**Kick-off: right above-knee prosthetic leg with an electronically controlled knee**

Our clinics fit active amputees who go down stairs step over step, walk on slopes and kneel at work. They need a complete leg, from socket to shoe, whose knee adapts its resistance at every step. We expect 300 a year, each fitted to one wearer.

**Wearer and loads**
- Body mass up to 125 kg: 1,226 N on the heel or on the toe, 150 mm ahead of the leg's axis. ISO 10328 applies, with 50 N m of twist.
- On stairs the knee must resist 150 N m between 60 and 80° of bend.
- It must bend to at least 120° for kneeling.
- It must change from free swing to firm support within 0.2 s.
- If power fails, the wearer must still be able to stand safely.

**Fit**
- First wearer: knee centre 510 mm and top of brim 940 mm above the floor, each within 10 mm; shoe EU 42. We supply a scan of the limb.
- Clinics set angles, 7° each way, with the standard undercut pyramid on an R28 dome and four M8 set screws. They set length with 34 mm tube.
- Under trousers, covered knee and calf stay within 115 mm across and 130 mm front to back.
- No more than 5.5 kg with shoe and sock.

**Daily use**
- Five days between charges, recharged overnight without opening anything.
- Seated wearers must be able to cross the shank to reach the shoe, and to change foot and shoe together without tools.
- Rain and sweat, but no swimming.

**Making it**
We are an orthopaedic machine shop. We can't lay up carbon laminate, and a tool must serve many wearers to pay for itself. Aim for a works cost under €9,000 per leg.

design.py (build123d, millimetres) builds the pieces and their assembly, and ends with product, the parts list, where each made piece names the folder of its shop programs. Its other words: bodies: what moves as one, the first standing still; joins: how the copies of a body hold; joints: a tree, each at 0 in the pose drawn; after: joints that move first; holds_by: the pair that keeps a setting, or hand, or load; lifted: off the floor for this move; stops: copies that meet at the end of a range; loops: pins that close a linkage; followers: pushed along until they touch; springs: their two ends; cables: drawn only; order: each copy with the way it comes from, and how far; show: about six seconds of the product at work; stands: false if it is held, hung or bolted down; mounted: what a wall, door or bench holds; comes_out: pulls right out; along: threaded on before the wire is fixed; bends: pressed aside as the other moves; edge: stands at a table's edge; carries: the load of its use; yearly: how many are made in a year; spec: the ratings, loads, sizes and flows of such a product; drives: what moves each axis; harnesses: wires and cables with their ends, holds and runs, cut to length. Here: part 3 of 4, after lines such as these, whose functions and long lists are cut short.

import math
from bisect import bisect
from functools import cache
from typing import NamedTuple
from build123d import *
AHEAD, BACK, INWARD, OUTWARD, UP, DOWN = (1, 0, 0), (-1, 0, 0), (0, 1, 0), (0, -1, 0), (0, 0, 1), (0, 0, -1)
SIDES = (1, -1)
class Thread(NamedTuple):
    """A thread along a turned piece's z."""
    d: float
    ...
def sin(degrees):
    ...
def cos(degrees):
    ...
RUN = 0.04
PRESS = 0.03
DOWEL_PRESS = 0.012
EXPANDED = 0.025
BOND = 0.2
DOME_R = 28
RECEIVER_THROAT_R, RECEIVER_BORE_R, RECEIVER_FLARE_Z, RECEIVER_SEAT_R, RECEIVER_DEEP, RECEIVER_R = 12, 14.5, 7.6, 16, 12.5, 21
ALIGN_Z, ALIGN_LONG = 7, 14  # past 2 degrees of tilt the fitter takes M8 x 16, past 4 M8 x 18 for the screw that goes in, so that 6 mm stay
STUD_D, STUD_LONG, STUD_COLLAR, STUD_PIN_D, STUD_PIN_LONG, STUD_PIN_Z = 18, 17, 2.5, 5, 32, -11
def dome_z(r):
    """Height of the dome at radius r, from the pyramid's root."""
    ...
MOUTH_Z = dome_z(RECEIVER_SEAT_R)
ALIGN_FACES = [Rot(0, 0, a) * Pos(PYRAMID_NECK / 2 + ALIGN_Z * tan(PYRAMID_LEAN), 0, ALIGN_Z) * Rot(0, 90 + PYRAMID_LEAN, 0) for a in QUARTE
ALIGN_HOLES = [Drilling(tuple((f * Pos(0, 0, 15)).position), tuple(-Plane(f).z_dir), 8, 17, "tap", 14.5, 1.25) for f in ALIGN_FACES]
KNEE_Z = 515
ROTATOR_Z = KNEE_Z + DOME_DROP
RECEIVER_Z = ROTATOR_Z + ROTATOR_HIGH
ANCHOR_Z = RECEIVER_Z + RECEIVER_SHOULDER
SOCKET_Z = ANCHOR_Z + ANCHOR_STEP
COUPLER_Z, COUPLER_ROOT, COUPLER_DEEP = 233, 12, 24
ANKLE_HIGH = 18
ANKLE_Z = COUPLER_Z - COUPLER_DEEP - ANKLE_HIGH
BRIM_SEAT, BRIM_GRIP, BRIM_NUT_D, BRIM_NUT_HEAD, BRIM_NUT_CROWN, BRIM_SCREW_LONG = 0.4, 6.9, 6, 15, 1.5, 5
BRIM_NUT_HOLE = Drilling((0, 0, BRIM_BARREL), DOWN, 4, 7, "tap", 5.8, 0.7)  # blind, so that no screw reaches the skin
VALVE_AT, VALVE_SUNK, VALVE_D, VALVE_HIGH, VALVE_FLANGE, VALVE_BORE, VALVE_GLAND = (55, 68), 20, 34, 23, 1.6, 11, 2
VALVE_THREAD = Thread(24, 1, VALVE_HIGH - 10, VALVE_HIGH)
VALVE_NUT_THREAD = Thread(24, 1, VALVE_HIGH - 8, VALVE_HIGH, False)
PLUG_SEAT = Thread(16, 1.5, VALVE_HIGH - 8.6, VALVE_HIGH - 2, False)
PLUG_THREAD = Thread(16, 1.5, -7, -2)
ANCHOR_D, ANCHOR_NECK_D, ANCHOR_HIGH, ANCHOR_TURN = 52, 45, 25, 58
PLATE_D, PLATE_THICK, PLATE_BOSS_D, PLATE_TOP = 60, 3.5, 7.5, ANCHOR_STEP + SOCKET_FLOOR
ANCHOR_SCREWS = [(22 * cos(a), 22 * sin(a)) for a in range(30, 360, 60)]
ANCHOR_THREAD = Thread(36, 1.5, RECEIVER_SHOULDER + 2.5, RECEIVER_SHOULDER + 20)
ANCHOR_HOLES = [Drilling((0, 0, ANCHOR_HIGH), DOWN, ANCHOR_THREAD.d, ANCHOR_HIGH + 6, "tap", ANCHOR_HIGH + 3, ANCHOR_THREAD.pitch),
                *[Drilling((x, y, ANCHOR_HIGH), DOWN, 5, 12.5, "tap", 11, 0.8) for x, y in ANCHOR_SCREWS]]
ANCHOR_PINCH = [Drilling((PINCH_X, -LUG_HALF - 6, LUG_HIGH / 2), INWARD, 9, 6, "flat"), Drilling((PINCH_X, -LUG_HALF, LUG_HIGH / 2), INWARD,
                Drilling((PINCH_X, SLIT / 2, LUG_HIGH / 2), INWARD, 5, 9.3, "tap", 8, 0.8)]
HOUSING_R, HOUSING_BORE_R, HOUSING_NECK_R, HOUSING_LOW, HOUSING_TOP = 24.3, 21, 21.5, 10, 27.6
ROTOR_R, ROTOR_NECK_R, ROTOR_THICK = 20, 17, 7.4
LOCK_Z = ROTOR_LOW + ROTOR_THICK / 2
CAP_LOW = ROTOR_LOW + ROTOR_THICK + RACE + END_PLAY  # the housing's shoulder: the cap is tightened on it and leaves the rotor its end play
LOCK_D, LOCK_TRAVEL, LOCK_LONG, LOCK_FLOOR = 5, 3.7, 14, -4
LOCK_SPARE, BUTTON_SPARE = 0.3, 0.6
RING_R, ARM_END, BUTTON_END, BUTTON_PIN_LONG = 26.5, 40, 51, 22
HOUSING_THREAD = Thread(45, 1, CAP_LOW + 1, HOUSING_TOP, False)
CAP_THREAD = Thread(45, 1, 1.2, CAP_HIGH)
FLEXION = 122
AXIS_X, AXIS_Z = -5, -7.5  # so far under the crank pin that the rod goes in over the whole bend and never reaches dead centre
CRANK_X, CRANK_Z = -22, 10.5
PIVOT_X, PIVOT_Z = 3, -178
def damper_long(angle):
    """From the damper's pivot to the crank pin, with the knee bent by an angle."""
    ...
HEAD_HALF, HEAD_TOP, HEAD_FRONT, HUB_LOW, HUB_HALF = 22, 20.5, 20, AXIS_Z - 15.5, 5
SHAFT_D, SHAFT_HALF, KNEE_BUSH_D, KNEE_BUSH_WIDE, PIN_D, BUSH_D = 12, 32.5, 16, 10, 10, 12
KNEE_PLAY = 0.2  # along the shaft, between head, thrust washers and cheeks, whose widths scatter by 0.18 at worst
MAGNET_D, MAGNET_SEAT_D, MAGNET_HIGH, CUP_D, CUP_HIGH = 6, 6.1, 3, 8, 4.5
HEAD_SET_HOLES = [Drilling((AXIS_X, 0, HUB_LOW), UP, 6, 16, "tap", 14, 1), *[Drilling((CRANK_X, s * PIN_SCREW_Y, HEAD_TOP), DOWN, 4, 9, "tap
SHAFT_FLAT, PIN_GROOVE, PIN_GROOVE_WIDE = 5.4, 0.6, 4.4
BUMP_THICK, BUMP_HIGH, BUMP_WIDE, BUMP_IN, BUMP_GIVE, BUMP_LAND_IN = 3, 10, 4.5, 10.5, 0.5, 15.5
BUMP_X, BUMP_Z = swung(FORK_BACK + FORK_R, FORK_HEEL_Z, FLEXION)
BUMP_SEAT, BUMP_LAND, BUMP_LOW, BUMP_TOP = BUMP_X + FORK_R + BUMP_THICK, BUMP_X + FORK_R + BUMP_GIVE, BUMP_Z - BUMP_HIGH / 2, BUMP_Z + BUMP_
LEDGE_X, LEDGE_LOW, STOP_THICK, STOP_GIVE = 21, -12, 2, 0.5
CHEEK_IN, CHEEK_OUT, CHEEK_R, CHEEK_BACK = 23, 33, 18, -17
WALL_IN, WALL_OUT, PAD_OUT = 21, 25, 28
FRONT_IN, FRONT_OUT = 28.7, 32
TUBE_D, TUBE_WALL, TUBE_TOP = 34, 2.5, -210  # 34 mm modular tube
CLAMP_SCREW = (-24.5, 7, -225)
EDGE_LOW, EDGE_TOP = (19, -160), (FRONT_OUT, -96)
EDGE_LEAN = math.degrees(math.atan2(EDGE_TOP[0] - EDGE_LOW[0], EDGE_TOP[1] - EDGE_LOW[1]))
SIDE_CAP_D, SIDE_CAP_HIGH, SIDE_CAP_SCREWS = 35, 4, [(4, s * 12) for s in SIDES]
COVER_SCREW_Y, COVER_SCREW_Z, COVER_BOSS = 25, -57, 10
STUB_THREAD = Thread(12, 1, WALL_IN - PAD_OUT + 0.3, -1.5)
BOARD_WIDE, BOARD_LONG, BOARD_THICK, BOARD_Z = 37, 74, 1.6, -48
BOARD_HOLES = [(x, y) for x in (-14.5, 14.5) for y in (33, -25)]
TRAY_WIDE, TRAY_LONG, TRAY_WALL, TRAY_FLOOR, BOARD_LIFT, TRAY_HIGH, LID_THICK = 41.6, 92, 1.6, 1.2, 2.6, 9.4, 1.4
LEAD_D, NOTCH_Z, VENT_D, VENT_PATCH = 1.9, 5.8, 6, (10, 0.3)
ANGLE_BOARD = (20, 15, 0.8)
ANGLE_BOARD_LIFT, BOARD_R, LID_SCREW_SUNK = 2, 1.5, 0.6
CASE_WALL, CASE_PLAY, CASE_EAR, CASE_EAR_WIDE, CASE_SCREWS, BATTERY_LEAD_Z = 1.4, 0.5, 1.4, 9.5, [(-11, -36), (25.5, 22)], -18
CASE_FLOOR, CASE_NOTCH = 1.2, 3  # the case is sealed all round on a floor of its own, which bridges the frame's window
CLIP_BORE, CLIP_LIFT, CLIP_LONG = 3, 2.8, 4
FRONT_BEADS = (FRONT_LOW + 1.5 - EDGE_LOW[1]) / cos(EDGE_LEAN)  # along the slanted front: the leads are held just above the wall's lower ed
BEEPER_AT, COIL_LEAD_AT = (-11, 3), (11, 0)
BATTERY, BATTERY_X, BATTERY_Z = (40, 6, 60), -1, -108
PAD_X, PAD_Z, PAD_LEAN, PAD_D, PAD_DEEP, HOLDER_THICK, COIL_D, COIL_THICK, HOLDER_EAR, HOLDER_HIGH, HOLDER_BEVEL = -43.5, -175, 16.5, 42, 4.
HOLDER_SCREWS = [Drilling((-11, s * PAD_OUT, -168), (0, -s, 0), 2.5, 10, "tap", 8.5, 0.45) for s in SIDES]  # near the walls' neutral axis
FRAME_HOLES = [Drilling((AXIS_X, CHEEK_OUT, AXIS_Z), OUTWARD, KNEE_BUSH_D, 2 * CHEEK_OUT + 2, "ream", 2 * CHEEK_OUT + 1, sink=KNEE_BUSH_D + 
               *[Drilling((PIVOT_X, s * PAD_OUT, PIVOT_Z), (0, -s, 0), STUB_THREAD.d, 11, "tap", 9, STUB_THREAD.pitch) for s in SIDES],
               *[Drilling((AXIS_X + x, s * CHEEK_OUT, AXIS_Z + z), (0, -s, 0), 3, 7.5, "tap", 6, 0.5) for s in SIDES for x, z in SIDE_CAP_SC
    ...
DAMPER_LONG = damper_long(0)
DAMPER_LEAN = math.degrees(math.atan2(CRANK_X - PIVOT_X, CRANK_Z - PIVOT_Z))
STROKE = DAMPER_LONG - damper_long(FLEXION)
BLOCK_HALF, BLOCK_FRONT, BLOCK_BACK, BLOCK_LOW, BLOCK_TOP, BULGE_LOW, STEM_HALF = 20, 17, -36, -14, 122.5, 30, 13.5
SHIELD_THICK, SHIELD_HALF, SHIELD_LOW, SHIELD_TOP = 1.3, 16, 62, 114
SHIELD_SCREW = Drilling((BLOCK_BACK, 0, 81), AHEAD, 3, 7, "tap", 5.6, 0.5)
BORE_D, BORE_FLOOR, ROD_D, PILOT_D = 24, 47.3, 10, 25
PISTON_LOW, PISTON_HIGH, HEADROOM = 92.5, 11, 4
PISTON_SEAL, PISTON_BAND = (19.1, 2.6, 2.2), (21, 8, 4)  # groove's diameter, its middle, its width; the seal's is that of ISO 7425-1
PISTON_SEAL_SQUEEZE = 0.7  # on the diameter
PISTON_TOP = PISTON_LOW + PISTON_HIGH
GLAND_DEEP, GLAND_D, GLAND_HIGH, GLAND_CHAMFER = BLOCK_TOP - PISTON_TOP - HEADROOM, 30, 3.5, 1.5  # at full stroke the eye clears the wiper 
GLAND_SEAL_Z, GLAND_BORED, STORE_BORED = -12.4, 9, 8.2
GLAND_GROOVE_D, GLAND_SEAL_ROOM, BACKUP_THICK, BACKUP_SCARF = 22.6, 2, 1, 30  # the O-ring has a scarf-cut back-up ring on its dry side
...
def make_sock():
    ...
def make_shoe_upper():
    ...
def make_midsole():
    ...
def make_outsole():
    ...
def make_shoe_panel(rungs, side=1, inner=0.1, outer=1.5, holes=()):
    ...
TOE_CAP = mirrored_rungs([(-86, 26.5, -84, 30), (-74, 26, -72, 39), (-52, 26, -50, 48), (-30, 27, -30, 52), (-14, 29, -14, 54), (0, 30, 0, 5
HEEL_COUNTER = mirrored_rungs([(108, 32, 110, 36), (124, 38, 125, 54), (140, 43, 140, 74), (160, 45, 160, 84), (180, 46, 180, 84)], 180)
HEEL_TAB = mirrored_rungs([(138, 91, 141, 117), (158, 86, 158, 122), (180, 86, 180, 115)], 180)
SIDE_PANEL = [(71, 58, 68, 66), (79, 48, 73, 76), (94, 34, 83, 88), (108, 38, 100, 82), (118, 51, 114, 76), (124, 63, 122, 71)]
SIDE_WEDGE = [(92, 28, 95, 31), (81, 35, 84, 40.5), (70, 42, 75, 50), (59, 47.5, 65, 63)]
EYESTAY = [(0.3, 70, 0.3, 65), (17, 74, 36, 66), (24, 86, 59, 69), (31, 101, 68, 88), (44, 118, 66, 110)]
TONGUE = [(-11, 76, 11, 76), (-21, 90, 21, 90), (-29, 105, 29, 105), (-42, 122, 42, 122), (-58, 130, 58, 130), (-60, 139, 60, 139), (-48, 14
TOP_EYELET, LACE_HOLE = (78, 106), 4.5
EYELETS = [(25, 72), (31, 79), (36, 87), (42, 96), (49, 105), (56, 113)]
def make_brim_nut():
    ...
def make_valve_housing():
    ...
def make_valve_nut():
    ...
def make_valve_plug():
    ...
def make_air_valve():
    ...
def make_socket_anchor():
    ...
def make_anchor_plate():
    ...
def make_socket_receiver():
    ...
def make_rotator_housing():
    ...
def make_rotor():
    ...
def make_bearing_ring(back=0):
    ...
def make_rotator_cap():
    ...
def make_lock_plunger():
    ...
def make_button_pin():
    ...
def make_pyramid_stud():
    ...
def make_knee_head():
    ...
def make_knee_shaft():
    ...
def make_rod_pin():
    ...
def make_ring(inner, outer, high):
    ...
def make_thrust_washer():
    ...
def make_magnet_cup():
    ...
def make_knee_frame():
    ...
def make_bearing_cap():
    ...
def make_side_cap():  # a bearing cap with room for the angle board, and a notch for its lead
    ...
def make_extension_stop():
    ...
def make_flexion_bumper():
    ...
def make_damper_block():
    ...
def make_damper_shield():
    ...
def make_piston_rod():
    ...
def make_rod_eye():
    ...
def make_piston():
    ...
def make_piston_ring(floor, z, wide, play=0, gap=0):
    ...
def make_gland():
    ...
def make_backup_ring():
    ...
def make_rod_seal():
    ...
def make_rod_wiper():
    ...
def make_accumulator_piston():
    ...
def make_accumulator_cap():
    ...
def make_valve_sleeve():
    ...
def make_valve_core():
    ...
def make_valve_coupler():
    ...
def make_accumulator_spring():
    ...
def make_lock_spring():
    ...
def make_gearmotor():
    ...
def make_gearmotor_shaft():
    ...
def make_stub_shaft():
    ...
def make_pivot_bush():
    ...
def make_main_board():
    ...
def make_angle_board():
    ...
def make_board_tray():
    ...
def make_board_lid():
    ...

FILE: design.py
def make_coil_holder():
    face, (x, y, z) = -PAD_DEEP, HOLDER_SCREWS[0].at
    arm = [(-36.8, 17), (-24, y), (x + 4, y), (x + 4, y + HOLDER_EAR), (-25.3, y + HOLDER_EAR, 3), (-36.8, 20.8)]
    with BuildPart() as dish:  # its back is bevelled, to clear the damper's fill screw
        revolve(profile((0, face - HOLDER_THICK), ((PAD_D + 1) / 2, face - HOLDER_THICK, HOLDER_BEVEL), ((PAD_D + 1) / 2, face), (0, face)), Axis.Z)
    with BuildPart() as holder:
        extrude(outline(arm, Plane.XY.offset(z - 1)), HOLDER_HIGH / 2, both=True)
        bore(2.8, -HOLDER_EAR, 0, mouth(HOLDER_SCREWS[0]))
        mirror(about=Plane.XZ)
        add(PAD_PLACE * dish.part)
        bore(COIL_D + 0.4, face - COIL_THICK, face + 1, PAD_PLACE)
        bore(7, face - HOLDER_THICK - 1, face, PAD_PLACE * Pos(*COIL_LEAD_AT))
    return holder.part


def make_cable_clip():
    with BuildPart() as clip:
        extrude(outline(both_sides([(2, -CLIP_LIFT), (CLIP_LIFT, 0), (2, CLIP_LIFT, 1)]), Plane.YZ), CLIP_LONG / 2, both=True)
        bore(CLIP_BORE, -CLIP_LONG, CLIP_LONG, Rot(0, 90, 0))
        slab((-CLIP_LONG, CLIP_LONG), (-0.4, 0.4), (0, CLIP_LIFT), mode=Mode.SUBTRACT)
    return clip.part


CASE_BASE = Plane((0, -BATTERY[1] / 2, 0), x_dir=AHEAD, z_dir=INWARD)


def case_body(high, ear):
    """The battery case's outline and its two drilled ears, each so high from its base."""
    extrude(rounded(BATTERY[0] + 2 * (CASE_PLAY + CASE_WALL), BATTERY[2] + 2 * (CASE_PLAY + CASE_WALL), 2, CASE_BASE), high)
    for x, z in CASE_SCREWS:
        with BuildSketch(CASE_BASE, mode=Mode.PRIVATE) as tab:
            with Locations(Pos(x, -z) * Rot(0, 0, 180 if x > BATTERY[0] / 2 else -90) * Pos(CASE_EAR_WIDE / 2, 0)):
                SlotCenterToCenter(CASE_EAR_WIDE, CASE_EAR_WIDE)
        extrude(tab.sketch, ear)
        bore(2.9, -CASE_FLOOR, CASE_EAR, CASE_BASE.location * Pos(x, -z))


def make_battery_case():
    wide, thick, high = BATTERY
    with BuildPart() as case:
        case_body(thick + CASE_PLAY + CASE_WALL, CASE_EAR)
        chamfer(case.edges().group_by(Axis.Y)[-1], 0.6)
        extrude(rounded(wide + 2 * CASE_PLAY, high + 2 * CASE_PLAY, 0.5, CASE_BASE), thick + CASE_PLAY, mode=Mode.SUBTRACT)
        slab((0, wide), (-thick, LEAD_D / 2), (-CASE_NOTCH / 2, CASE_NOTCH / 2), Pos(0, 0, BATTERY_LEAD_Z), Mode.SUBTRACT)
    return case.part


def make_battery_floor():
    (wide, thick, _), peg = BATTERY, (CASE_NOTCH - 2 * BOND) / 2
    with BuildPart() as floor:
        case_body(-CASE_FLOOR, -CASE_FLOOR)
        slab((0, CASE_WALL), (-thick / 2, -LEAD_D / 2), (-peg, peg), Pos(wide / 2 + CASE_PLAY, 0, BATTERY_LEAD_Z))
    return floor.part


def make_battery():
    with BuildPart() as pack:
        Box(*BATTERY)
        fillet(pack.edges().filter_by(Axis.Z), 1.5)
    return pack.part


# Tube adapter and foot coupler

def make_tube():
    r, inner = (TUBE_D - RUN) / 2, TUBE_D / 2 - TUBE_WALL
    with BuildPart() as tube:
        revolve(profile((inner, TUBE_SCARF), (TUBE_D / 2 - TUBE_SEAM, 0), (r, 0), (r, TUBE_LONG, 0.7), (inner, TUBE_LONG)), Axis.Z)
    return tube.part


def make_tube_receiver():
    r, spigot, top = RECEIVER_R, (TUBE_D - 0.1) / 2 - TUBE_WALL, TUBE_RECEIVER_TOP
    neck = spigot + (TUBE_WALL - TUBE_SEAM) * (top + TUBE_SCARF - TUBE_NECK_Z) / TUBE_SCARF
    with BuildPart() as receiver:
        revolve(profile(*receiver_seat(), (r - 3, MOUTH_Z), -3, (r, MOUTH_Z + 3), (r, RECEIVER_FLARE_Z)), Axis.Z)
        revolve(outline([(RECEIVER_BORE_R, RECEIVER_FLARE_Z), (r, RECEIVER_FLARE_Z), (r, TUBE_RECEIVER_HIGH, TUBE_FILLET), (neck, TUBE_NECK_Z, TUBE_NECK_R), (spigot, top + TUBE_SCARF),
                         (spigot, top + TUBE_SPIGOT, 0.5), (SENSOR_D / 2, top + TUBE_SPIGOT, 0.5), (SENSOR_D / 2, SENSOR_LOW), (RECEIVER_BORE_R, ROOF_Z, TUBE_FILLET)], Plane.XZ), Axis.Z)
        drill(*ALIGN_HOLES)
    return receiver.part


def make_coupler_top():
    hollow = SPIGOT_BORE / 2
    with BuildPart() as top:
        revolve(profile((0, SPIGOT_BORE_TOP), (hollow - 1, SPIGOT_BORE_TOP), 1, (hollow, SPIGOT_BORE_TOP - 1), (hollow, -SPIGOT_LONG), (taper_r(-SPIGOT_LONG), -SPIGOT_LONG, 0.6),
                        (SPIGOT_D / 2, 0), (COUPLER_R, 0, 0.3), *dome(COUPLER_R, COUPLER_ROOT)), Axis.Z)
        fillet(top.edges().sort_by_distance((SPIGOT_D / 2 * cos(45), SPIGOT_D / 2 * sin(45), 0))[0], SPIGOT_FILLET)
        cut_pyramid(COUPLER_ROOT)
        drill(*COUPLER_TOP_HOLES)
    return top.part


def make_coupler_base():
    with BuildPart() as base:
        extrude(rounded(FLANGE, FLANGE, FLANGE_R, Plane.XY.offset(-COUPLER_DEEP)), FLANGE_THICK)
        post(2 * COUPLER_R, -COUPLER_DEEP, 0)
        revolve(profile((0, -COUPLER_DEEP), (taper_r(-COUPLER_DEEP), -COUPLER_DEEP), (taper_r(-SPIGOT_FILLET), -SPIGOT_FILLET), (SPIGOT_D / 2 + 0.8, 0), (0, 0)), Axis.Z,
                mode=Mode.SUBTRACT)
        drill(*COUPLER_BASE_HOLES, COUPLER_PIN_HOLE)
    return base.part


def make_coupler_pin():
    r, dog, seat = LOCK_PIN_THREAD.d / 2, 2, LOCK_PIN_SINK / 2 - PIN_DRAW
    with BuildPart() as pin:
        revolve(profile((0, -4.5), (dog, -4.5, 0.5), (dog, dog - seat), (r, r - seat), (r, LOCK_PIN_THREAD.high, 0.7), (3, LOCK_PIN_THREAD.high), (3, LOCK_PIN_LONG, 0.4),
                        (0, LOCK_PIN_LONG)), Axis.Z)
        drill(LOCK_PIN_HOLE)
    return pin.part


def make_ankle_receiver():
    with BuildPart() as receiver:
        extrude(rounded(FLANGE, FLANGE, FLANGE_R, Plane.XY.offset(ANKLE_HIGH)), -ANKLE_FLANGE_THICK)
        bore(2 * RECEIVER_BORE_R, 0, ANKLE_HIGH)
        revolve(profile(*receiver_seat(), (RECEIVER_R, MOUTH_Z, 1.5), (RECEIVER_R, ANKLE_HIGH), (RECEIVER_BORE_R, ANKLE_HIGH)), Axis.Z)
        for x, y in FOUR_HOLES:
            bore(SCALLOP_D, MOUTH_Z, ANKLE_HIGH - ANKLE_FLANGE_THICK, Pos(x, y))
        drill(*ALIGN_HOLES, *ANKLE_HOLES)
    return receiver.part


# Foot

def make_foot_adapter():
    top, low, (*slot, long, wide, deep) = dome_z(ADAPTER_DOME_R), ADAPTER_LOW - ANKLE_Z, ADAPTER_SLOT
    with BuildPart() as adapter:
        revolve(profile((0, low), (DOME_R, low), (DOME_R, top), *dome(ADAPTER_DOME_R, 0, 0)), Axis.Z)
        extrude(outline(left_and_right([(LEAF_X, ADAPTER_HALF), (ADAPTER_HALF, ADAPTER_HALF, 14)])), -low, both=True, mode=Mode.INTERSECT)
        extrude(outline([(ADAPTER_HALF + 1, ADAPTER_STEP), (ADAPTER_WEB, ADAPTER_STEP, ADAPTER_FILLET), (ADAPTER_WEB, low), (ADAPTER_HALF + 1, low)], Plane.XZ), ADAPTER_HALF,
                both=True, mode=Mode.SUBTRACT)
        with BuildSketch(*[Plane.XZ.offset(s * ADAPTER_HALF) for s in SIDES]):
            with Locations(tuple(slot)):
                SlotOverall(long, wide)
        extrude(amount=deep, both=True, mode=Mode.SUBTRACT)
        drill(*ADAPTER_HOLES)
    return adapter.part


LEAF_BEND = (LEAF_X + LEAF_R, LEAF_LOW + LEAF_THICK + LEAF_R)
LEAF_OUTER_R = LEAF_R + SHANK_THICK
HEEL_PLAN = [(HEEL_BACK, HEEL_HALF, 20), (HEEL_FRONT, HEEL_HALF, 10)]


def make_toe_leaf():
    (x, z), back = LEAF_BEND, LEAF_X - SHANK_THICK
    with BuildPart() as leaf:
        extrude(profile((LEAF_X, LEAF_TOP), (LEAF_X, z), -LEAF_R, (x, LEAF_LOW + LEAF_THICK), (HEEL_FRONT, LEAF_LOW + LEAF_THICK), -220, (LEAF_TOE, BED_Z + TOE_THICK),
                        (LEAF_TOE, BED_Z), (BALL_X, BED_Z), 78, (HEEL_FRONT + 2, LEAF_LOW), (x, LEAF_LOW), LEAF_OUTER_R, (back, LEAF_LOW + LEAF_OUTER_R), (back, LEAF_TOP, 2)),
                BALL_HALF, both=True)
        extrude(outline(left_and_right([(back, LEAF_HALF), (x, LEAF_HALF, 200), (BALL_X, BALL_HALF, 200), (LEAF_TOE, BALL_HALF, 20)])), LEAF_TOP, dir=UP, mode=Mode.INTERSECT)
        drill(*LEAF_HOLES)
    return leaf.part


def make_heel_leaf():
    with BuildPart() as leaf:
        extrude(outline(left_and_right(HEEL_PLAN)), HEEL_THICK, dir=UP)
        drill(*HEEL_HOLES)
    return leaf.part


def make_heel_cushion():
    with BuildPart() as cushion:
        with BuildSketch():
            add(outline([(-32, 0), (12, 0), (12, 36), (-25, 36)]))
            with Locations((LEAF_BEND[0], LEAF_OUTER_R)):
                Circle(LEAF_OUTER_R, mode=Mode.SUBTRACT)
        extrude(amount=CUSHION_WIDE)
    return cushion.part


# Standard parts

def hex_socket(key, top, deep):
    with BuildSketch(Plane.XY.offset(top), mode=Mode.PRIVATE) as socket:
        RegularPolygon(key / 2, 6, major_radius=False)
    extrude(socket.sketch, -deep, mode=Mode.SUBTRACT)


def make_screw(standard, d, long):
    """ISO 4762 cap, ISO 7380 button, ISO 10642 countersunk or ISO 4026 set screw."""
    r, key = d / 2, {2: 1.3, 2.5: 1.5, 3: 2, 4: 2.5, 5: 3, 6: 4, 8: 5}[d]
    button = {2.5: 4.7, 8: 14}.get(d, 1.9 * d) / 2
    head, top = {"ISO4762": ([(r, 0), (0.75 * d + 0.5, 0), (0.75 * d + 0.5, d, 0.08 * d)], d),
                 "ISO7380": ([(r, 0), (button, 0), (button, 0.1 * d), -d, (0.42 * d, 0.55 * d)], 0.55 * d),
                 "ISO10642": ([(r, -0.62 * d), (1.12 * d, 0)], 0),
                 "ISO4026": ([(r, 0)], 0)}[standard]
    with BuildPart() as screw:
        revolve(profile((0, -long), (r, -long, min(0.12 * d, 0.6)), *head, (0, top)), Axis.Z)
        hex_socket({"ISO4762": 0.8 * d, "ISO4026": r}.get(standard, key), top, 0.4 * d)
    return screw.part


def make_lock_nut():
    with BuildPart() as nut:
        with BuildSketch():
            RegularPolygon(5, 6, major_radius=False)
        extrude(amount=5.2)
        post(9, 5.2, 7)
        bore(6, 0, 7)
    return nut.part


def make_o_ring(inner, cord):
    with BuildPart() as ring:
        Torus((inner + cord) / 2, cord / 2)
    return ring.part


# Places

FLIP = Rot(180, 0, 0)
KNEE = Pos(0, 0, KNEE_Z)
THIGH = Pos(0, 0, SOCKET_Z)
VALVE = THIGH * VALVE_PLACE
ANCHOR = Pos(0, 0, ANCHOR_Z) * Rot(0, 0, ANCHOR_TURN)
ROTATOR = Pos(0, 0, ROTATOR_Z)
LOCK = ROTATOR * Pos(0, 0, LOCK_Z) * across(1)
AXIS = KNEE * Pos(AXIS_X, 0, AXIS_Z)
CRANK = KNEE * Pos(CRANK_X, 0, CRANK_Z)
PIVOT = KNEE * Pos(PIVOT_X, 0, PIVOT_Z)
DAMPER = PIVOT * Rot(0, DAMPER_LEAN, 0)
GLAND = DAMPER * Pos(0, 0, BLOCK_TOP)
VALVES = [DAMPER * Pos(VALVE_X, s * VALVE_Y, BULGE_LOW) for s in SIDES]
PROBE = DAMPER * mouth(PROBE_SEAT)
DOG_LOW = -CORE_COLLAR - DOG_HIGH
TRAY = KNEE * Plane((FRONT_OUT, 0, BOARD_Z), x_dir=INWARD, z_dir=AHEAD).location
CHEEKS = [AXIS * across(s) for s in SIDES]
COIL = KNEE * PAD_PLACE * Pos(0, 0, -PAD_DEEP - COIL_THICK)
PACK = KNEE * Pos(BATTERY_X, WALL_OUT + CASE_FLOOR + BATTERY[1] / 2, BATTERY_Z)
EDGE = KNEE * Pos(EDGE_LOW[0], 0, EDGE_LOW[1]) * Rot(0, 90 + EDGE_LEAN, 180)
CLIPS = [DAMPER * Pos(-4, 0, BLOCK_LOW + STORE_CAP_LOW - CLIP_LIFT) * FLIP, EDGE * Pos(12, -(WALL_IN + WALL_OUT) / 2, CLIP_LIFT)]
COUPLER = Pos(0, 0, COUPLER_Z)
COUPLER_PIN = COUPLER * Pos(0, 0, LOCK_PIN_Z) * across(1) * Rot(0, 0, KNOB_TILT)
ANKLE = Pos(0, 0, ANKLE_Z)
PYRAMIDS = [Pos(0, 0, RECEIVER_Z), ROTATOR, COUPLER * Pos(0, 0, COUPLER_ROOT), ANKLE]
STUDS = [ROTATOR, ANKLE]
SENSOR = PYRAMIDS[2] * Pos(0, 0, SENSOR_LOW)


def lift(z):
    return Pos(0, 0, z)


if __name__ == "__main__":
    screw, o_ring, ring, clip, bumper = cache(make_screw), cache(make_o_ring), cache(make_ring), make_cable_clip(), make_flexion_bumper()
    brim_nut, bearing_ring, washer, stud, stub_shaft, pivot_bush = make_brim_nut(), make_bearing_ring(), make_thrust_washer(), make_pyramid_stud(), make_stub_shaft(), make_pivot_bush()
    sleeve, core, dog, gearmotor, motor_shaft, closure = make_valve_sleeve(), make_valve_core(), make_valve_coupler(), make_gearmotor(), make_gearmotor_shaft(), make_closure()
    assembly = Compound(children=[
        THIGH * make_socket_frame(),  # Socket frame-1
        THIGH * make_inner_socket(),  # Inner socket-1
        THIGH * make_ischial_pad(),  # Ischial pad-1
        *[THIGH * p * lift(-BRIM_GRIP) * brim_nut for p in BRIM_PLACES],  # Brim nut
        *[THIGH * p * screw("ISO7380", 4, BRIM_SCREW_LONG) for p in BRIM_PLACES],  # Brim screw
        VALVE * make_valve_housing(),  # Suction valve housing-1
        VALVE * make_valve_nut(),  # Suction valve nut-1
        VALVE * lift(0.6) * o_ring(23.8, 1.5),  # Housing seal-1
        VALVE * lift(VALVE_HIGH) * make_valve_plug(),  # Suction valve plug-1
        VALVE * lift(VALVE_HIGH - 1) * o_ring(14, 1.5),  # Plug seal-1
        VALVE * lift(VALVE_HIGH) * make_air_valve(),  # Air valve-1
        ANCHOR * make_socket_anchor(),  # Socket anchor-1
        ANCHOR * make_anchor_plate(),  # Anchor plate-1
        *[ANCHOR * Pos(x, y, PLATE_TOP) * screw("ISO10642", 5, 20) for x, y in ANCHOR_SCREWS],  # Anchor screw
        ANCHOR * mouth(ANCHOR_PINCH[1]) * FLIP * screw("ISO4762", 5, 16),  # Pinch screw-1
        PYRAMIDS[0] * make_socket_receiver(),  # Socket receiver-1
        *[p * f * lift(ALIGN_LONG) * screw("ISO4026", 8, ALIGN_LONG) for p in PYRAMIDS for f in ALIGN_FACES],  # Alignment screw
        ROTATOR * make_rotor(),  # Rotator rotor-1
        ROTATOR * make_rotator_housing(),  # Rotator housing-1
        ROTATOR * lift(RECEIVER_DEEP) * bearing_ring,  # Bearing ring-1
        ROTATOR * lift(CAP_LOW) * FLIP * bearing_ring,  # Bearing ring-2
        ROTATOR * lift(CAP_LOW) * make_rotator_cap(),  # Rotator cap-1
        ROTATOR * lift(CAP_LOW + 0.7) * o_ring(34, 1),  # Rotator seal-1
        LOCK * lift(HOUSING_R - LOCK_LONG) * make_lock_plunger(),  # Lock plunger-1
        LOCK * lift(LOCK_FLOOR) * make_lock_spring(),  # Lock spring-1
        ROTATOR * make_rotator_cover(),  # Rotator cover-1
        LOCK * lift(HOUSING_R) * make_button_pin(),  # Button pin-1
        LOCK * lift(ARM_END) * make_button(),  # Button-1
        KNEE * make_knee_head(),  # Knee head-1
        *[p * stud for p in STUDS],  # Pyramid stud
        *[p * lift(STUD_PIN_Z) * across(1) * lift(-STUD_PIN_LONG / 2) * ring(0, STUD_PIN_D + DOWEL_PRESS, STUD_PIN_LONG) for p in STUDS],  # Stud pin
        CHEEKS[0] * make_knee_shaft(),  # Knee shaft-1
        AXIS * FLIP * lift(SHAFT_FLAT + 10) * screw("ISO4026", 6, 10),  # Shaft screw-1
        CHEEKS[0] * lift(SHAFT_HALF) * make_magnet_cup(),  # Magnet cup-1
        CHEEKS[0] * lift(SHAFT_HALF - MAGNET_HIGH) * ring(0, MAGNET_D, MAGNET_HIGH),  # Angle magnet-1
        CRANK * across(1) * make_rod_pin(),  # Rod pin-1
        *[KNEE * mouth(hole) * FLIP * lift(1 - PIN_GROOVE) * screw("ISO4762", 4, 6) for hole in HEAD_SET_HOLES[1:]],  # Pin screw
        KNEE * make_knee_frame(),  # Knee frame-1
        *[c * lift(CHEEK_IN) * ring(SHAFT_D + 0.02, KNEE_BUSH_D + PRESS, KNEE_BUSH_WIDE) for c in CHEEKS],  # Knee bush
        *[c * lift(HEAD_HALF + KNEE_PLAY / 2) * washer for c in CHEEKS],  # Thrust washer
        CHEEKS[0] * lift(CHEEK_OUT) * make_side_cap(),  # Side cap-1
        CHEEKS[1] * lift(CHEEK_OUT) * make_bearing_cap(),  # Bearing cap-1
        *[c * Pos(x, y, CHEEK_OUT + SIDE_CAP_HIGH) * screw("ISO10642", 3, 8) for c in CHEEKS for x, y in SIDE_CAP_SCREWS],  # Side cap screw

        CHEEKS[0] * lift(CHEEK_OUT + ANGLE_BOARD_LIFT + ANGLE_BOARD[2]) * FLIP * make_angle_board(),  # Angle board-1
        *[KNEE * Pos(BUMP_SEAT, s * (BUMP_IN + BUMP_WIDE / 2), BUMP_Z) * Rot(0, -90, 0) * bumper for s in SIDES],  # Flexion bumper
        KNEE * Pos((LEDGE_X + FRONT_IN) / 2, 0, -STOP_THICK) * make_extension_stop(),  # Extension stop-1
        *[PIVOT * across(s) * lift(PAD_OUT) * stub_shaft for s in SIDES],  # Stub shaft
        DAMPER * make_damper_block(),  # Damper block-1
        DAMPER * make_damper_shield(),  # Damper shield-1
        DAMPER * mouth(SHIELD_SCREW) * FLIP * lift(SHIELD_THICK) * screw("ISO7380", 3, 6),  # Shield screw-1
        PROBE * ring(0, 3, PROBE_SEAT.depth),  # Oil thermistor-1
        *[DAMPER * across(s) * lift(BLOCK_HALF) * pivot_bush for s in SIDES],  # Pivot bush
        *[DAMPER * mouth(way) * lift(sunk) * ring(0, d + EXPANDED, long) for way, (d, long, sunk) in zip(OIL_WAYS, PLUGS) if d == OIL_D],  # Gallery plug
        DAMPER * mouth(REFILL_SEAT) * lift(PLUGS[2][2]) * ring(0, BIG_PLUG_D + EXPANDED, BIG_PLUG_LONG),  # Refill plug-1
        DAMPER * mouth(FILL_PORT) * FLIP * ring(5.7, 10, FILL_SEAL),  # Fill seal-1
        DAMPER * mouth(FILL_PORT) * FLIP * lift(FILL_SEAL) * screw("ISO7380", 5, 6),  # Fill screw-1
        DAMPER * mouth(FLOOR_SEATS[1]) * ring(0, CHECK_D + EXPANDED, RELIEF_LONG),  # Relief valve-1
        DAMPER * mouth(FLOOR_SEATS[0]) * ring(0, CHECK_D + EXPANDED, CHECK_LONG),  # Check valve-1
        DAMPER * mouth(REFILL_SEAT) * lift(CHECK_SUNK) * ring(0, CHECK_D + EXPANDED, CHECK_LONG),  # Check valve-2
        GLAND * make_gland(),  # Gland-1
        GLAND * lift(GLAND_SEAL_Z) * o_ring(22, 1.5),  # Gland seal-1
        GLAND * lift(GLAND_SEAL_Z + GLAND_SEAL_ROOM / 2) * make_backup_ring(),  # Gland back-up ring-1
        GLAND * lift(-GLAND_DEEP) * ring(ROD_D, ROD_GUIDE[0] + PRESS, ROD_GUIDE[1]),  # Rod guide-1
        GLAND * lift(ROD_GUIDE[1] + ROD_SEAL[1] - GLAND_DEEP) * make_rod_seal(),  # Rod seal-1
        GLAND * lift(GLAND_HIGH - WIPER[1]) * make_rod_wiper(),  # Rod wiper-1
        DAMPER * lift(PISTON_TOP) * make_piston_rod(),  # Piston rod-1
        DAMPER * lift(PISTON_LOW) * make_piston(),  # Piston-1
        DAMPER * lift(PISTON_LOW) * make_piston_ring(*PISTON_SEAL, -PISTON_SEAL_SQUEEZE),  # Piston seal-1
        DAMPER * lift(PISTON_LOW) * make_piston_ring(*PISTON_BAND, RUN, 2),  # Piston band-1
        DAMPER * lift(DAMPER_LONG) * make_rod_eye(),  # Rod eye-1
        CRANK * across(1) * lift(-10) * ring(PIN_D + 0.02, BUSH_D + PRESS, 20),  # Eye bush-1
        DAMPER * lift(FLOAT_LOW) * make_accumulator_piston(),  # Accumulator piston-1
        DAMPER * lift(FLOAT_LOW + FLOAT_HIGH / 2) * o_ring(16, 2),  # Accumulator seal-1
        DAMPER * lift(BLOCK_LOW - STORE_CUP_DEEP) * make_accumulator_spring(),  # Accumulator spring-1
        DAMPER * lift(BLOCK_LOW) * make_accumulator_cap(),  # Accumulator cap-1
        *[v * sleeve for v in VALVES],  # Valve sleeve
        *[v * lift(SLEEVE_SEAL_Z) * o_ring(8.2, 1) for v in VALVES],  # Sleeve seal
        *[v * core for v in VALVES],  # Valve core
        *[v * lift(STEM_SEAL_Z) * o_ring(4, 1) for v in VALVES],  # Stem seal
        *[v * lift(DOG_LOW - DOG_WASHER) * ring(3.2, 6, DOG_WASHER - RUN) for v in VALVES],  # Valve washer
        *[v * lift(DOG_LOW) * dog for v in VALVES],  # Valve coupler
        *[v * Pos(MOTOR_FLAT + 2.5, 0, DOG_LOW + DOG_SCREW_Z) * Rot(0, 90, 0) * screw("ISO4026", 2, 2.5) for v in VALVES],  # Coupler set screw
        *[v * lift(-SLEEVE_CUP) * gearmotor for v in VALVES],  # Valve motor
        *[v * lift(-SLEEVE_CUP) * motor_shaft for v in VALVES],  # Valve motor shaft
        TRAY * make_board_tray(),  # Board tray-1
        TRAY * lift(BOARD_LIFT) * make_main_board(),  # Main board-1
        TRAY * lift(TRAY_HIGH) * make_board_lid(),  # Board lid-1
        TRAY * Pos(*BEEPER_AT, TRAY_HIGH + LID_THICK) * ring(0, *VENT_PATCH),  # Vent membrane-1
        *[TRAY * Pos(x, y, TRAY_HIGH - LID_SCREW_SUNK) * screw("ISO7380", 2.5, 12) for x, y in BOARD_HOLES],  # Board screw
        PACK * make_battery_floor(),  # Battery floor-1
        PACK * make_battery(),  # Battery-1
        PACK * make_battery_case(),  # Battery case-1
        *[PACK * Pos(x, CASE_EAR - BATTERY[1] / 2, z) * across(1) * screw("ISO7380", 2.5, 6) for x, z in CASE_SCREWS],  # Case screw
        *[c * clip for c in CLIPS],  # Cable clip
        KNEE * make_coil_holder(),  # Coil holder-1
        *[KNEE * mouth(hole) * FLIP * lift(HOLDER_EAR) * screw("ISO7380", 2.5, 8) for hole in HOLDER_SCREWS],  # Holder screw
        COIL * ring(0, COIL_D, COIL_THICK),  # Charging coil-1
        KNEE * make_calf_cover(),  # Calf cover-1
        *[KNEE * p * lift(COVER_BOSS) * screw("ISO7380", 3, 16) for p in COVER_SCREWS],  # Cover screw
        KNEE * make_knee_cap(),  # Knee cap-1
        *[KNEE * on_calf(*c) * closure for c in CLOSURES],  # Closure
        KNEE * PAD_PLACE * make_charging_pad(),  # Charging pad-1
        KNEE * Pos(*CLAMP_SCREW) * across(1) * screw("ISO4762", 5, 16),  # Clamp screw-1
        lift(TUBE_LOW) * make_tube(),  # Shin tube-1
        SENSOR * ring(0, SENSOR_D - 0.1, SENSOR_HIGH),  # Load sensor-1
        PYRAMIDS[2] * make_tube_receiver(),  # Tube receiver-1
        COUPLER * make_coupler_top(),  # Coupler top-1
        COUPLER * mouth(COUPLER_BASE_HOLES[0]) * lift(0.1) * ring(0, *COUPLER_MAGNET),  # Coupler magnet-1
        COUPLER * make_coupler_base(),  # Coupler base-1
        COUPLER * Pos(DOWEL_X, 0, DOWEL_OUT - DOWEL_LONG) * ring(0, DOWEL_D + DOWEL_PRESS, DOWEL_LONG),  # Coupler dowel-1
        COUPLER * make_coupler_ring(),  # Coupler ring-1
        COUPLER_PIN * lift(LOCK_PIN_Y) * Rot(0, 0, 90) * make_coupler_pin(),  # Coupler pin-1
        COUPLER_PIN * lift(KNOB_Y) * make_wing_knob(),  # Wing knob-1
        COUPLER_PIN * lift(LOCK_PIN_Y + KNOB_PIN_Z) * across(1) * lift(-KNOB_HUB_R) * ring(0, KNOB_PIN_D + PRESS, 2 * KNOB_HUB_R),  # Knob pin-1
        ANKLE * make_ankle_receiver(),  # Ankle receiver-1
        *[ANKLE * mouth(hole) * FLIP * screw("ISO10642", 6, 16) for hole in ANKLE_HOLES],  # Flange screw
        ANKLE * make_foot_adapter(),  # Foot adapter-1
        Pos() * make_toe_leaf(),  # Toe leaf-1
        *[Pos(LEAF_X - SHANK_THICK, 0, z) * Rot(0, -90, 0) * screw("ISO7380", 8, 25) for z in SHANK_BOLTS],  # Shank bolt
        lift(BED_Z) * make_heel_leaf(),  # Heel leaf-1
        *[Pos(x, 0, BED_Z) * FLIP * screw("ISO10642", 6, 30) for x in SOLE_BOLTS],  # Sole bolt
        *[Pos(x, 0, LEAF_LOW + LEAF_THICK) * make_lock_nut() for x in SOLE_BOLTS],  # Sole nut
        Pos(0, CUSHION_WIDE / 2, LEAF_LOW) * Rot(90, 0, 0) * make_heel_cushion(),  # Heel cushion-1
        lift(SOLE_Z) * make_heel_sole(),  # Heel sole-1
        lift(SOLE_Z) * make_toe_sole(),  # Toe sole-1
        Pos() * make_foot_shell(),  # Foot shell-1
        Pos() * make_sock(),  # Sock-1
        Pos() * make_shoe_upper(),  # Shoe upper-1
        Pos() * make_midsole(),  # Shoe midsole-1
        Pos() * make_outsole(),  # Shoe outsole-1
        Pos() * make_shoe_panel(TOE_CAP),  # Shoe toe cap-1
        Pos() * make_shoe_panel(HEEL_COUNTER),  # Shoe heel counter-1
        Pos() * make_shoe_panel(HEEL_TAB),  # Shoe heel tab-1
        Pos() * make_shoe_panel(SIDE_PANEL, -1),  # Shoe outer quarter-1
        Pos() * make_shoe_panel(SIDE_PANEL),  # Shoe inner quarter-1
        Pos() * make_shoe_panel(SIDE_WEDGE, -1),  # Shoe outer wedge-1
        Pos() * make_shoe_panel(SIDE_WEDGE),  # Shoe inner wedge-1
        *[LAST.place(s * TOP_EYELET[0], TOP_EYELET[1]) * ring(4, 9, 1.2) for s in SIDES],  # Shoe eyelet
        Pos() * make_shoe_panel(EYESTAY, -1, holes=EYELETS),  # Shoe outer eyestay-1
        Pos() * make_shoe_panel(EYESTAY, holes=EYELETS),  # Shoe inner eyestay-1
        Pos() * make_shoe_panel(TONGUE, outer=2.4),  # Shoe tongue-1
    ])


# The product

def spot(place, x=0, y=0, z=0):
    return [round(v, 3) for v in (place * Pos(x, y, z)).position]


def way(place, direction=UP):
    return [round(v, 5) for v in (place * Pos(*direction)).position - place.position]


def copies(name, *numbers):
    return [f"{name}-{n}" for n in numbers]


def first(*names):
    return [f"{name}-1" for name in names]


def listed(*threads):
    """Planned threads, from a turned piece's threads and from tapped holes."""
    return [{"male": t.male, "d": t.d, "pitch": t.pitch, "from": [0, 0, t.low], "to": [0, 0, t.high]} if isinstance(t, Thread)
            else {"male": False, "d": t.d, "pitch": t.pitch, "from": list(t.at), "to": spot(mouth(t), z=t.length)} for t in threads if t.pitch]


def made(name, material, finish, *threads, **more):
    return {name: {"folder": name.lower().replace(" ", "_"), "material": material, "finish": finish, **({"threads": listed(*threads)} if threads else {}), **more}}


def unit(name, bought, material, finish, grams, **more):
    return {name: {"bought": bought, "material": material, "finish": finish, "grams": grams, **more}}


def put(names, direction=None, travel=40, **more):
    return {"put": [names] if isinstance(names, str) else names, **({"from": list(direction), "travel": travel} if direction else {}), **more}


def align(joint):
    """The four set screws of one pyramid joint."""
    return [put(f"Alignment screw-{4 * joint + k + 1}", way(face), 14) for k, face in enumerate(ALIGN_FACES)]


def bent(angle):
    """The knee at an angle, with the accumulator taking the oil that the rod displaces."""
    return {"knee": angle, "accumulator": round((DAMPER_LONG - damper_long(angle)) * (ROD_D / STORE_D) ** 2, 1)}


def lace(points):
    ways = [(b - a).normalized() for a, b in zip([points[0], *points], [*points[1:], points[-1]])]
    return {"d": 3.5, "finish": "#69705c fabric", "through": [["foot", list(p), list(w)] for p, w in zip(points, ways)]}


def laces():
    """The crossings from eyelet to eyelet, and the bow with its two loops and one end."""
    def crossing(a, y, b, z, proud):
        return lace([LAST.at(a + (b - a) * k / 4, y + (z - y) * k / 4, out) for k, out in enumerate((3.4, proud, proud + 0.6, proud, 3.4))])

    knot = LAST.at(0, EYELETS[-1][1] + 5, 7)
    return [*(crossing(s * a, y, -s * b, z, 6.5 + 1.7 * s) for (a, y), (b, z) in zip(EYELETS, EYELETS[1:]) for s in SIDES),
            *(crossing(a, z, -a, z, 5) for a, z in (EYELETS[0], EYELETS[-1])),
            *(lace([knot, *(knot + Vector(step) for step in steps)]) for steps in BOW)]


def socket(reference):
    return {"board": "Main board-1", "ref": reference}


def lead(copy, place, at, out, row=INWARD):
    """The end of a harness at a unit that comes with its wires."""
    return {"on": copy, "by": "lead", "at": spot(place, *at), "out": way(place, out), "row": way(place, row), "pitch": 0.9}


def dab(at, along, copy="Knee frame-1", place=KNEE):
    """A bead of silicone that holds a harness."""
    return {"by": "glue", "on": copy, "at": spot(place, *at), "along": way(place, Vector(along).normalized())}


def on_edge(y, proud, along=FRONT_BEADS):
    """A bead on the frame's slanted front."""
    return dab((along, -y, proud), AHEAD, place=EDGE)


def wires(start, end, size, *rows):
    return [[net, f"{start}.{a}", f"{end}.{b}", f"AWG{size} PTFE {colour}", *amps] for net, a, b, colour, *amps in rows]


BUS = [("VSENS", 1, 1, "red", 0.02), ("GND", 2, 2, "black", 0.02), ("SDA", 3, 3, "blue"), ("SCL", 4, 4, "yellow")]
SERVICE_LOOP = [spot(KNEE, 11 * cos(a), 11 * sin(a), TUBE_TOP - 3 + a / 30) for a in range(0, 271, 90)]
BOW = [[(-3, 26, 2), (2, 50, 7), (19, 67, -3), (25, 71, -15), (12, 54, -9), (1, 14, -1)], [(8, 22, -6), (32, 46, -32), (46, 58, -57), (34, 53, -47), (6, 27, -9)],
       [(22, 6, -8), (60, 3, -32), (94, -20, -55)]]
ALLOY, HARD, STAINLESS, BRONZE, ACETAL = "aluminium 7075-T6", "stainless steel 420", "stainless steel 303", "phosphor bronze", "acetal (POM)"
CHARCOAL, BLACK, SUEDE = "#2b2932 plastic", "black plastic", "#5b5c47 fabric"
SPRING_SET = "carbon-epoxy foot spring set, size 27, for 125 kg, ISO 10328"
SNEAKER, GEARMOTOR = "sneaker, right, EU 42", "DC servo motor 10 mm, 3 V 0.75 W, geared 64:1, with potentiometer"
WEARER = 1226  # newtons, 125 kg
OIL_BAR = 250  # the damper's rating; stairs, 150 N m at 60 to 80 degrees, take 134 to 145 bar, and the relief valve opens at 230
GALLERY_PLUGS = {f"Gallery plug-{k + 1}": seat for k, seat in enumerate(s for s in PLUG_SEATS if s.d == OIL_D)}
SHOE = [*first("Shoe upper", "Shoe midsole", "Shoe outsole", "Shoe toe cap", "Shoe heel counter", "Shoe heel tab", "Shoe tongue"), *copies("Shoe eyelet", 1, 2),
        *(f"Shoe {side} {panel}-1" for side in ("outer", "inner") for panel in ("quarter", "wedge", "eyestay"))]

product = {
    "name": "Above-knee prosthetic leg with hydraulic microprocessor knee",
    "yearly": 300,
    "pieces": {
        **made("Socket frame", "PA12", "#1d1a20 plastic"),
        **made("Inner socket", "LDPE", "#b4b6bd plastic"),
        **made("Ischial pad", "rubber CR", "#808077 rubber"),
        **made("Brim nut", STAINLESS, "stainless steel", BRIM_NUT_HOLE),
        **made("Suction valve housing", ACETAL, "#d4d4d8 plastic", VALVE_THREAD, PLUG_SEAT),
        **made("Suction valve nut", ACETAL, "white plastic", VALVE_NUT_THREAD),
        **made("Suction valve plug", ACETAL, "white plastic", PLUG_THREAD),
        **made("Socket anchor", ALLOY, "#17151a anodised", *ANCHOR_HOLES, *ANCHOR_PINCH),
        **made("Anchor plate", ALLOY, "aluminium"),
        **made("Socket receiver", HARD, "stainless steel", ANCHOR_THREAD, *ALIGN_HOLES),
        **made("Rotator rotor", HARD, "stainless steel"),
        **made("Rotator housing", HARD, "stainless steel", HOUSING_THREAD, *ALIGN_HOLES),
        **made("Bearing ring", BRONZE, "bronze"),
        **made("Rotator cap", HARD, "stainless steel", CAP_THREAD),
        **made("Lock plunger", HARD, "stainless steel"),
        **made("Lock spring", "stainless steel 304", "stainless steel"),
        **made("Rotator cover", "PA12", "#62626c plastic"),
        **made("Button pin", STAINLESS, "stainless steel"),
        **made("Button", "PA12", CHARCOAL),
        **made("Knee head", ALLOY, "aluminium"),
        **made("Pyramid stud", HARD, "stainless steel"),
        **made("Knee shaft", HARD, "stainless steel"),
        **made("Magnet cup", ALLOY, "aluminium"),
        **made("Rod pin", HARD, "stainless steel"),
        **made("Knee frame", ALLOY, "#17151a anodised", *FRAME_HOLES),
        **made("Thrust washer", ACETAL, BLACK),
        **made("Side cap", "PA12", BLACK),
        **made("Bearing cap", "PA12", BLACK),
        **made("Angle board", "FR4", "green plastic"),
        **made("Flexion bumper", "rubber NBR", "black rubber"),
        **made("Stub shaft", HARD, "stainless steel", STUB_THREAD),
        **made("Damper block", ALLOY, "#a09a92 anodised", *BLOCK_HOLES, FILL_PORT, SHIELD_SCREW),
        **made("Damper shield", "PA12", "#3a3438 plastic"),
        **made("Gland", ALLOY, "#3c3b42 anodised", GLAND_THREAD),
        **made("Extension stop", "rubber NBR", "black rubber"),
        **made("Piston rod", HARD, "stainless steel", *ROD_THREADS),
        **made("Piston", ALLOY, "aluminium", PISTON_THREAD),
        **made("Rod eye", ALLOY, "aluminium", *EYE_HOLES),
        **made("Accumulator piston", ACETAL, "white plastic", FLOAT_THREAD),
        **made("Accumulator spring", "stainless spring steel 301", "stainless steel"),
        **made("Accumulator cap", ALLOY, "aluminium", STORE_THREAD),
        **made("Valve sleeve", BRONZE, "bronze", SLEEVE_THREAD),
        **made("Valve core", HARD, "stainless steel"),
        **made("Valve coupler", STAINLESS, "stainless steel"),
        **made("Board tray", "PA12", BLACK),
        **made("Main board", "FR4", "green plastic"),
        **made("Board lid", "PA12", BLACK),
        **made("Battery case", "PA12", "#b9bbc2 plastic"),
        **made("Battery floor", "PA12", "#b9bbc2 plastic"),
        **made("Cable clip", "PA12", BLACK),
        **made("Coil holder", "PA12", BLACK),
        **made("Calf cover", "TPU", CHARCOAL),
        **made("Knee cap", "TPU", CHARCOAL),
        **made("Closure", "PA12", "#b0b0bb plastic"),
        **made("Charging pad", "PA12", "#33313a plastic"),
        **made("Shin tube", ALLOY, "aluminium"),
        **made("Tube receiver", ALLOY, "aluminium"),
        **made("Coupler top", HARD, "stainless steel"),
        **made("Coupler base", ALLOY, "aluminium", *COUPLER_BASE_HOLES, COUPLER_PIN_HOLE),
        **made("Coupler ring", "rubber EPDM", "#2b2932 rubber"),
        **made("Coupler pin", STAINLESS, "stainless steel", LOCK_PIN_THREAD),
        **made("Wing knob", "PA12", CHARCOAL),
        **made("Ankle receiver", ALLOY, "aluminium"),
        **made("Foot adapter", ALLOY, "#85838c anodised"),
        **made("Heel cushion", "foam", "grey foam"),
        **made("Heel sole", "rubber NBR", "black rubber"),
        **made("Toe sole", "rubber NBR", "black rubber"),
        **made("Foot shell", "silicone", "#c99a76 rubber"),
        **{name: {"bought": size, **({"finish": "stainless steel"} if size.startswith("ISO") else {})} for name, size in {
            "Anchor screw": "ISO10642 M5x20", "Pinch screw": "ISO4762 M5x16", "Alignment screw": f"ISO4026 M8x{ALIGN_LONG}", "Shaft screw": "ISO4026 M6x10",
            "Pin screw": "ISO4762 M4x6", "Side cap screw": "ISO10642 M3x8", "Fill screw": "ISO7380 M5x6", "Coupler set screw": "ISO4026 M2x2.5", "Board screw": "ISO7380 M2.5x12",
            "Holder screw": "ISO7380 M2.5x8", "Clamp screw": "ISO4762 M5x16", "Flange screw": "ISO10642 M6x16", "Shank bolt": "ISO7380 M8x25", "Shield screw": "ISO7380 M3x6",
            "Sole bolt": "ISO10642 M6x30", "Sole nut": "ISO7040 M6", "Case screw": "ISO7380 M2.5x6", "Coupler magnet": "MAGNET 5x3",
            "Plug seal": "ORING 14x1.5", "Housing seal": "ORING 24x1.5", "Rotator seal": "ORING 34x1", "Gland seal": "ORING 22x1.5", "Accumulator seal": "ORING 16x2", "Stem seal": "ORING 4x1",
            "Sleeve seal": "ORING 8x1"}.items()},
        "Brim screw": {"bought": f"ISO7380 M4x{BRIM_SCREW_LONG}", "finish": "stainless steel"},
        "Cover screw": {"bought": "ISO7380 M3x16", "finish": "blackened steel"},
        **unit("Air valve", "snap-in one-way air valve for a 6 mm hole", "rubber NBR", "white rubber", 0.5),
        **unit("Angle magnet", "NdFeB disc magnet 6 x 3 for angle sensors, N35, diametrically magnetised, nickel plated", "NdFeB", "chrome", 0.6),
        **unit("Toe leaf", SPRING_SET, "carbon fibre laminate", "#3c3b42 plastic", 205),
        **unit("Heel leaf", SPRING_SET, "carbon fibre laminate", "#3c3b42 plastic", 91),
        **unit("Knee bush", "plain bush 12 x 16 x 10, PTFE lined", "bronze", "bronze", 7),
        **unit("Rod guide", "sintered bronze bush 10 x 16 x 8", "bronze", "bronze", 7),
        **unit("Rod seal", "U-cup rod seal 10 x 15 x 3.6, polyurethane, 400 bar", "TPU", "blue rubber", 0.4),
        **unit("Rod wiper", "press-in scraper 10 x 16 x 3, polyurethane", "TPU", "black rubber", 0.5),
        **unit("Piston seal", "polyurethane piston seal with NBR energiser, 24 x 19.1 x 2.2, 400 bar", "TPU", "blue rubber", 0.4),
        **unit("Piston band", "split PTFE guide band 24 x 21 x 4", "PTFE", "brown plastic", 1.2, flexible=True),
        **unit("Gland back-up ring", "scarf-cut PTFE back-up ring 22.6 x 25 x 1", "PTFE", "white plastic", 0.2, flexible=True),
        **unit("Fill seal", "bonded sealing washer M5, 5.7 x 10 x 1", "stainless steel", "stainless steel", 0.4),
        **unit("Relief valve", "pressure relief valve insert 5.5 x 10, opens at 230 bar", "stainless steel", "stainless steel", 1.5),
        **unit("Stud pin", "hardened stainless dowel 5 m6 x 32", "stainless steel", "stainless steel", 4.9),
        **unit("Pivot bush", "flanged plain bush 10 x 12 x 7, PTFE lined", "bronze", "bronze", 3),
        **unit("Eye bush", "plain bush 10 x 12 x 20, PTFE lined", "bronze", "bronze", 5),
        **unit("Gallery plug", "expander sealing plug 4 x 4, 350 bar", "stainless steel", "stainless steel", 0.4),
        **unit("Refill plug", "expander sealing plug 6 x 6.5, 350 bar", "stainless steel", "stainless steel", 1.2),
        **unit("Check valve", "ball check valve insert 5.5 x 7.3, 280 bar", "stainless steel", "stainless steel", 0.8),
        **unit("Valve washer", "PTFE washer 3.2 x 6 x 0.5", "PTFE", "white plastic", 0.02),
        **unit("Vent membrane", "self-adhesive acoustic membrane 10 mm, polyurethane, IP67", "TPU", BLACK, 0.02),
        **unit("Knob pin", "slotted spring pin 2.5 x 14, ISO 8752", "stainless steel", "stainless steel", 0.3),
        **unit("Coupler dowel", "hardened stainless dowel 4 m6 x 12", "stainless steel", "stainless steel", 1.2),
        **unit("Valve motor", GEARMOTOR, "steel", "steel", 12, threads=listed(Thread(SLEEVE_THREAD.d, SLEEVE_THREAD.pitch, 0, MOTOR_NOSE))),
        **unit("Valve motor shaft", GEARMOTOR, "steel", "steel", 0.3),
        **unit("Battery", "lithium-ion pack 604060, 3.7 V 1500 mAh, with protection and thermistor", "plastic", "#b9bbc2 plastic", 30),
        **unit("Charging coil", "inductive receiver 34 mm, potted, with rectifier and holding magnet, 5 V 2 W", "plastic", "copper", 8),

        **unit("Oil thermistor", "NTC thermistor probe 3 x 12, 10 k, with leads", "stainless steel", "stainless steel", 0.5),
        **unit("Load sensor", "strain gauge insert for 34 mm tube, axial load and moment, I2C 3 V, potted, with M5 socket", "plastic", BLACK, 12),
        **unit("Sock", "ankle sock", "fabric", "#17141a fabric", 18),
        **unit("Shoe upper", SNEAKER, "fabric", "#505248 fabric", 70),
        **unit("Shoe midsole", SNEAKER, "foam", "#d2d2da foam", 85),
        **unit("Shoe outsole", SNEAKER, "rubber", "#22202a rubber", 120),
        **unit("Shoe toe cap", SNEAKER, "leather", SUEDE, 9),
        **unit("Shoe heel counter", SNEAKER, "leather", SUEDE, 7),
        **unit("Shoe heel tab", SNEAKER, "leather", "#c9821f fabric", 3),
        **unit("Shoe outer quarter", SNEAKER, "fabric", "#666860 fabric", 3),
        **unit("Shoe inner quarter", SNEAKER, "fabric", "#666860 fabric", 3),
        **unit("Shoe outer wedge", SNEAKER, "leather", "#1c171a fabric", 1),
        **unit("Shoe inner wedge", SNEAKER, "leather", "#1c171a fabric", 1),
        **unit("Shoe eyelet", SNEAKER, "rubber", "#4a2428 plastic", 0.2),
        **unit("Shoe outer eyestay", SNEAKER, "leather", SUEDE, 4),
        **unit("Shoe inner eyestay", SNEAKER, "leather", SUEDE, 4),
        **unit("Shoe tongue", SNEAKER, "fabric", "#555b50 fabric", 8),
    },
    # The foot is one body, though its leaves, cushion and shell bend at each step
    "bodies": {
        "thigh": first("Socket frame", "Inner socket", "Ischial pad", "Socket anchor", "Anchor plate", "Socket receiver", "Rotator rotor"),
        "plunger": first("Lock plunger"),
        "knee top": [*first("Rotator housing", "Rotator cap", "Rotator seal", "Rotator cover", "Knee head", "Knee shaft", "Shaft screw", "Magnet cup", "Angle magnet", "Rod pin"),
                     *first("Pyramid stud", "Stud pin"), *copies("Pin screw", 1, 2), *copies("Bearing ring", 1, 2), *copies("Alignment screw", 5, 6, 7, 8)],
        "button": first("Button pin", "Button"),
        "shin": [*first("Knee frame", "Angle board", "Board tray", "Main board", "Board lid", "Vent membrane", "Battery", "Battery case", "Battery floor", "Coil holder",
                        "Charging coil", "Extension stop", "Side cap", "Bearing cap", "Calf cover", "Knee cap", "Charging pad", "Clamp screw", "Shin tube", "Load sensor", "Tube receiver", "Coupler top"),
                 *(c for name in ("Knee bush", "Thrust washer", "Flexion bumper", "Stub shaft", "Holder screw", "Case screw", "Cover screw", "Closure") for c in copies(name, 1, 2)),
                 "Cable clip-2", *copies("Side cap screw", 1, 2, 3, 4), *copies("Board screw", 1, 2, 3, 4), *copies("Alignment screw", 9, 10, 11, 12)],
        "damper": [*first("Damper block", "Damper shield", "Oil thermistor", "Cable clip", "Refill plug", "Fill screw", "Gland", "Gland seal", "Rod seal", "Rod wiper",
                          "Gland back-up ring", "Rod guide", "Fill seal", "Relief valve", "Shield screw", "Accumulator spring", "Accumulator cap"),
                   *(c for name in ("Pivot bush", "Check valve", "Valve sleeve", "Sleeve seal", "Valve washer", "Valve motor") for c in copies(name, 1, 2)), *GALLERY_PLUGS],
        "rod": first("Piston rod", "Piston", "Piston seal", "Piston band", "Rod eye", "Eye bush"),
        "accumulator": first("Accumulator piston", "Accumulator seal"),
        **{body: [f"{name}-{n}" for name in ("Valve core", "Stem seal", "Valve coupler", "Coupler set screw", "Valve motor shaft")] for n,
           body in ((1, "flexion core"), (2, "extension core"))},
        "foot": [*first("Coupler base", "Coupler dowel", "Coupler ring", "Ankle receiver", "Foot adapter", "Toe leaf", "Heel leaf", "Heel cushion", "Heel sole", "Toe sole", "Foot shell", "Sock"), *SHOE,
                 "Coupler magnet-1", "Pyramid stud-2", "Stud pin-2", *copies("Flange screw", 1, 2, 3, 4), *copies("Alignment screw", 13, 14, 15, 16),
                 *(c for name in ("Shank bolt", "Sole bolt", "Sole nut") for c in copies(name, 1, 2))],
        "coupler pin": first("Coupler pin", "Wing knob", "Knob pin"),
    },
    # Metal threads take medium threadlocker (not the coupler pin, the anchor's M36 or the lock nuts); it is not listed
    "joins": [
        ["Air valve-1", "Suction valve plug-1", "snap"], ["Rotator cover-1", "Rotator housing-1", "glue"], ["Button-1", "Button pin-1", "glue"],
        ["Magnet cup-1", "Knee shaft-1", "glue"], ["Angle magnet-1", "Magnet cup-1", "glue"], ["Angle board-1", "Side cap-1", "glue"],
        *([c, "Knee frame-1", "glue"] for c in copies("Flexion bumper", 1, 2)), *([c, "Knee frame-1", "press"] for c in copies("Knee bush", 1, 2)),
        *([c, "Damper block-1", "press"] for c in (*copies("Pivot bush", 1, 2), *copies("Check valve", 1, 2), *copies("Valve sleeve", 1, 2), *GALLERY_PLUGS, *first("Refill plug", "Relief valve"))),
        *([f"{part}-{n}", f"{seat}-1", "press"] for n, seat in ((1, "Knee head"), (2, "Foot adapter")) for part in ("Pyramid stud", "Stud pin")),
        *([c, "Gland-1", "press"] for c in first("Rod guide", "Rod wiper")),
        ["Damper shield-1", "Damper block-1", "glue"], ["Oil thermistor-1", "Damper block-1", "glue"], ["Cable clip-1", "Accumulator cap-1", "glue"],
        ["Cable clip-2", "Knee frame-1", "glue"],
        ["Eye bush-1", "Rod eye-1", "press"], ["Extension stop-1", "Knee frame-1", "glue"], ["Charging coil-1", "Coil holder-1", "glue"],
        ["Charging pad-1", "Coil holder-1", "glue"], ["Knee cap-1", "Calf cover-1", "glue"], *([c, "Calf cover-1", "snap"] for c in copies("Closure", 1, 2)),
        ["Knee frame-1", "Shin tube-1", "clamp"], ["Tube receiver-1", "Shin tube-1", "glue"], ["Load sensor-1", "Tube receiver-1", "glue"],
        ["Coupler magnet-1", "Coupler base-1", "glue"], ["Coupler dowel-1", "Coupler base-1", "press"],
        ["Coupler ring-1", "Coupler base-1", "glue"],
        ["Knob pin-1", "Coupler pin-1", "press"], ["Heel cushion-1", "Heel leaf-1", "glue"], ["Heel sole-1", "Heel leaf-1", "glue"], ["Toe sole-1", "Toe leaf-1", "glue"],
        ["Socket anchor-1", "Socket frame-1", "glue"], ["Ischial pad-1", "Socket frame-1", "glue"], ["Vent membrane-1", "Board lid-1", "glue"],
        ["Board lid-1", "Board tray-1", "glue"], ["Battery case-1", "Battery floor-1", "glue"], *([c, "Knee frame-1", "glue"] for c in first("Side cap", "Bearing cap")),  # the sealant
    ],
    "joints": [
        {"name": "rotator", "type": "hinge", "on": "thigh", "moves": "knee top", "at": spot(ROTATOR), "axis": UP, "after": {"button": LOCK_TRAVEL},
         "holds_by": ["Lock plunger-1", "Rotator housing-1"]},
        {"name": "lock", "type": "slide", "on": "thigh", "moves": "plunger", "at": spot(LOCK, z=ROTOR_R), "axis": OUTWARD, "range": [0, LOCK_TRAVEL + LOCK_SPARE]},
        {"name": "button", "type": "slide", "on": "knee top", "moves": "button", "at": spot(LOCK, z=ARM_END), "axis": OUTWARD, "range": [0, LOCK_TRAVEL]},
        {"name": "knee", "type": "hinge", "on": "knee top", "moves": "shin", "at": spot(AXIS), "axis": INWARD, "range": [0, FLEXION], "holds_by": "load", "lifted": True},
        {"name": "damper pivot", "type": "hinge", "on": "shin", "moves": "damper", "at": spot(PIVOT), "axis": INWARD},
        {"name": "piston", "type": "slide", "on": "damper", "moves": "rod", "at": spot(GLAND), "axis": way(DAMPER, DOWN), "range": [0, STROKE]},
        {"name": "accumulator", "type": "slide", "on": "damper", "moves": "accumulator", "at": spot(DAMPER, z=FLOAT_LOW), "axis": way(DAMPER, DOWN),
         "range": [FLOAT_LOW + FLOAT_HIGH - STORE_TOP, FLOAT_TRAVEL], "holds_by": "load"},
        *({"name": f"{name} valve", "type": "hinge", "on": "damper", "moves": f"{name} core", "at": spot(v), "axis": way(DAMPER), "range": [0, VALVE_SHUT]} for name,
          v in zip(("flexion", "extension"), VALVES)),
        {"name": "foot coupler", "type": "slide", "on": "shin", "moves": "foot", "at": spot(COUPLER), "axis": DOWN, "range": [0, SPIGOT_LONG], "comes_out": True, "lifted": True,
         "after": {"coupler pin": 360 * LOCK_PIN_TURNS}, "holds_by": ["Coupler pin-1", "Coupler top-1"]},
        {"name": "coupler pin", "type": "screw", "on": "foot", "moves": "coupler pin", "at": spot(COUPLER_PIN, z=COUPLER_R), "axis": INWARD, "pitch": LOCK_PIN_THREAD.pitch,
         "range": [0, 360 * LOCK_PIN_TURNS],
         "comes_out": True},
    ],
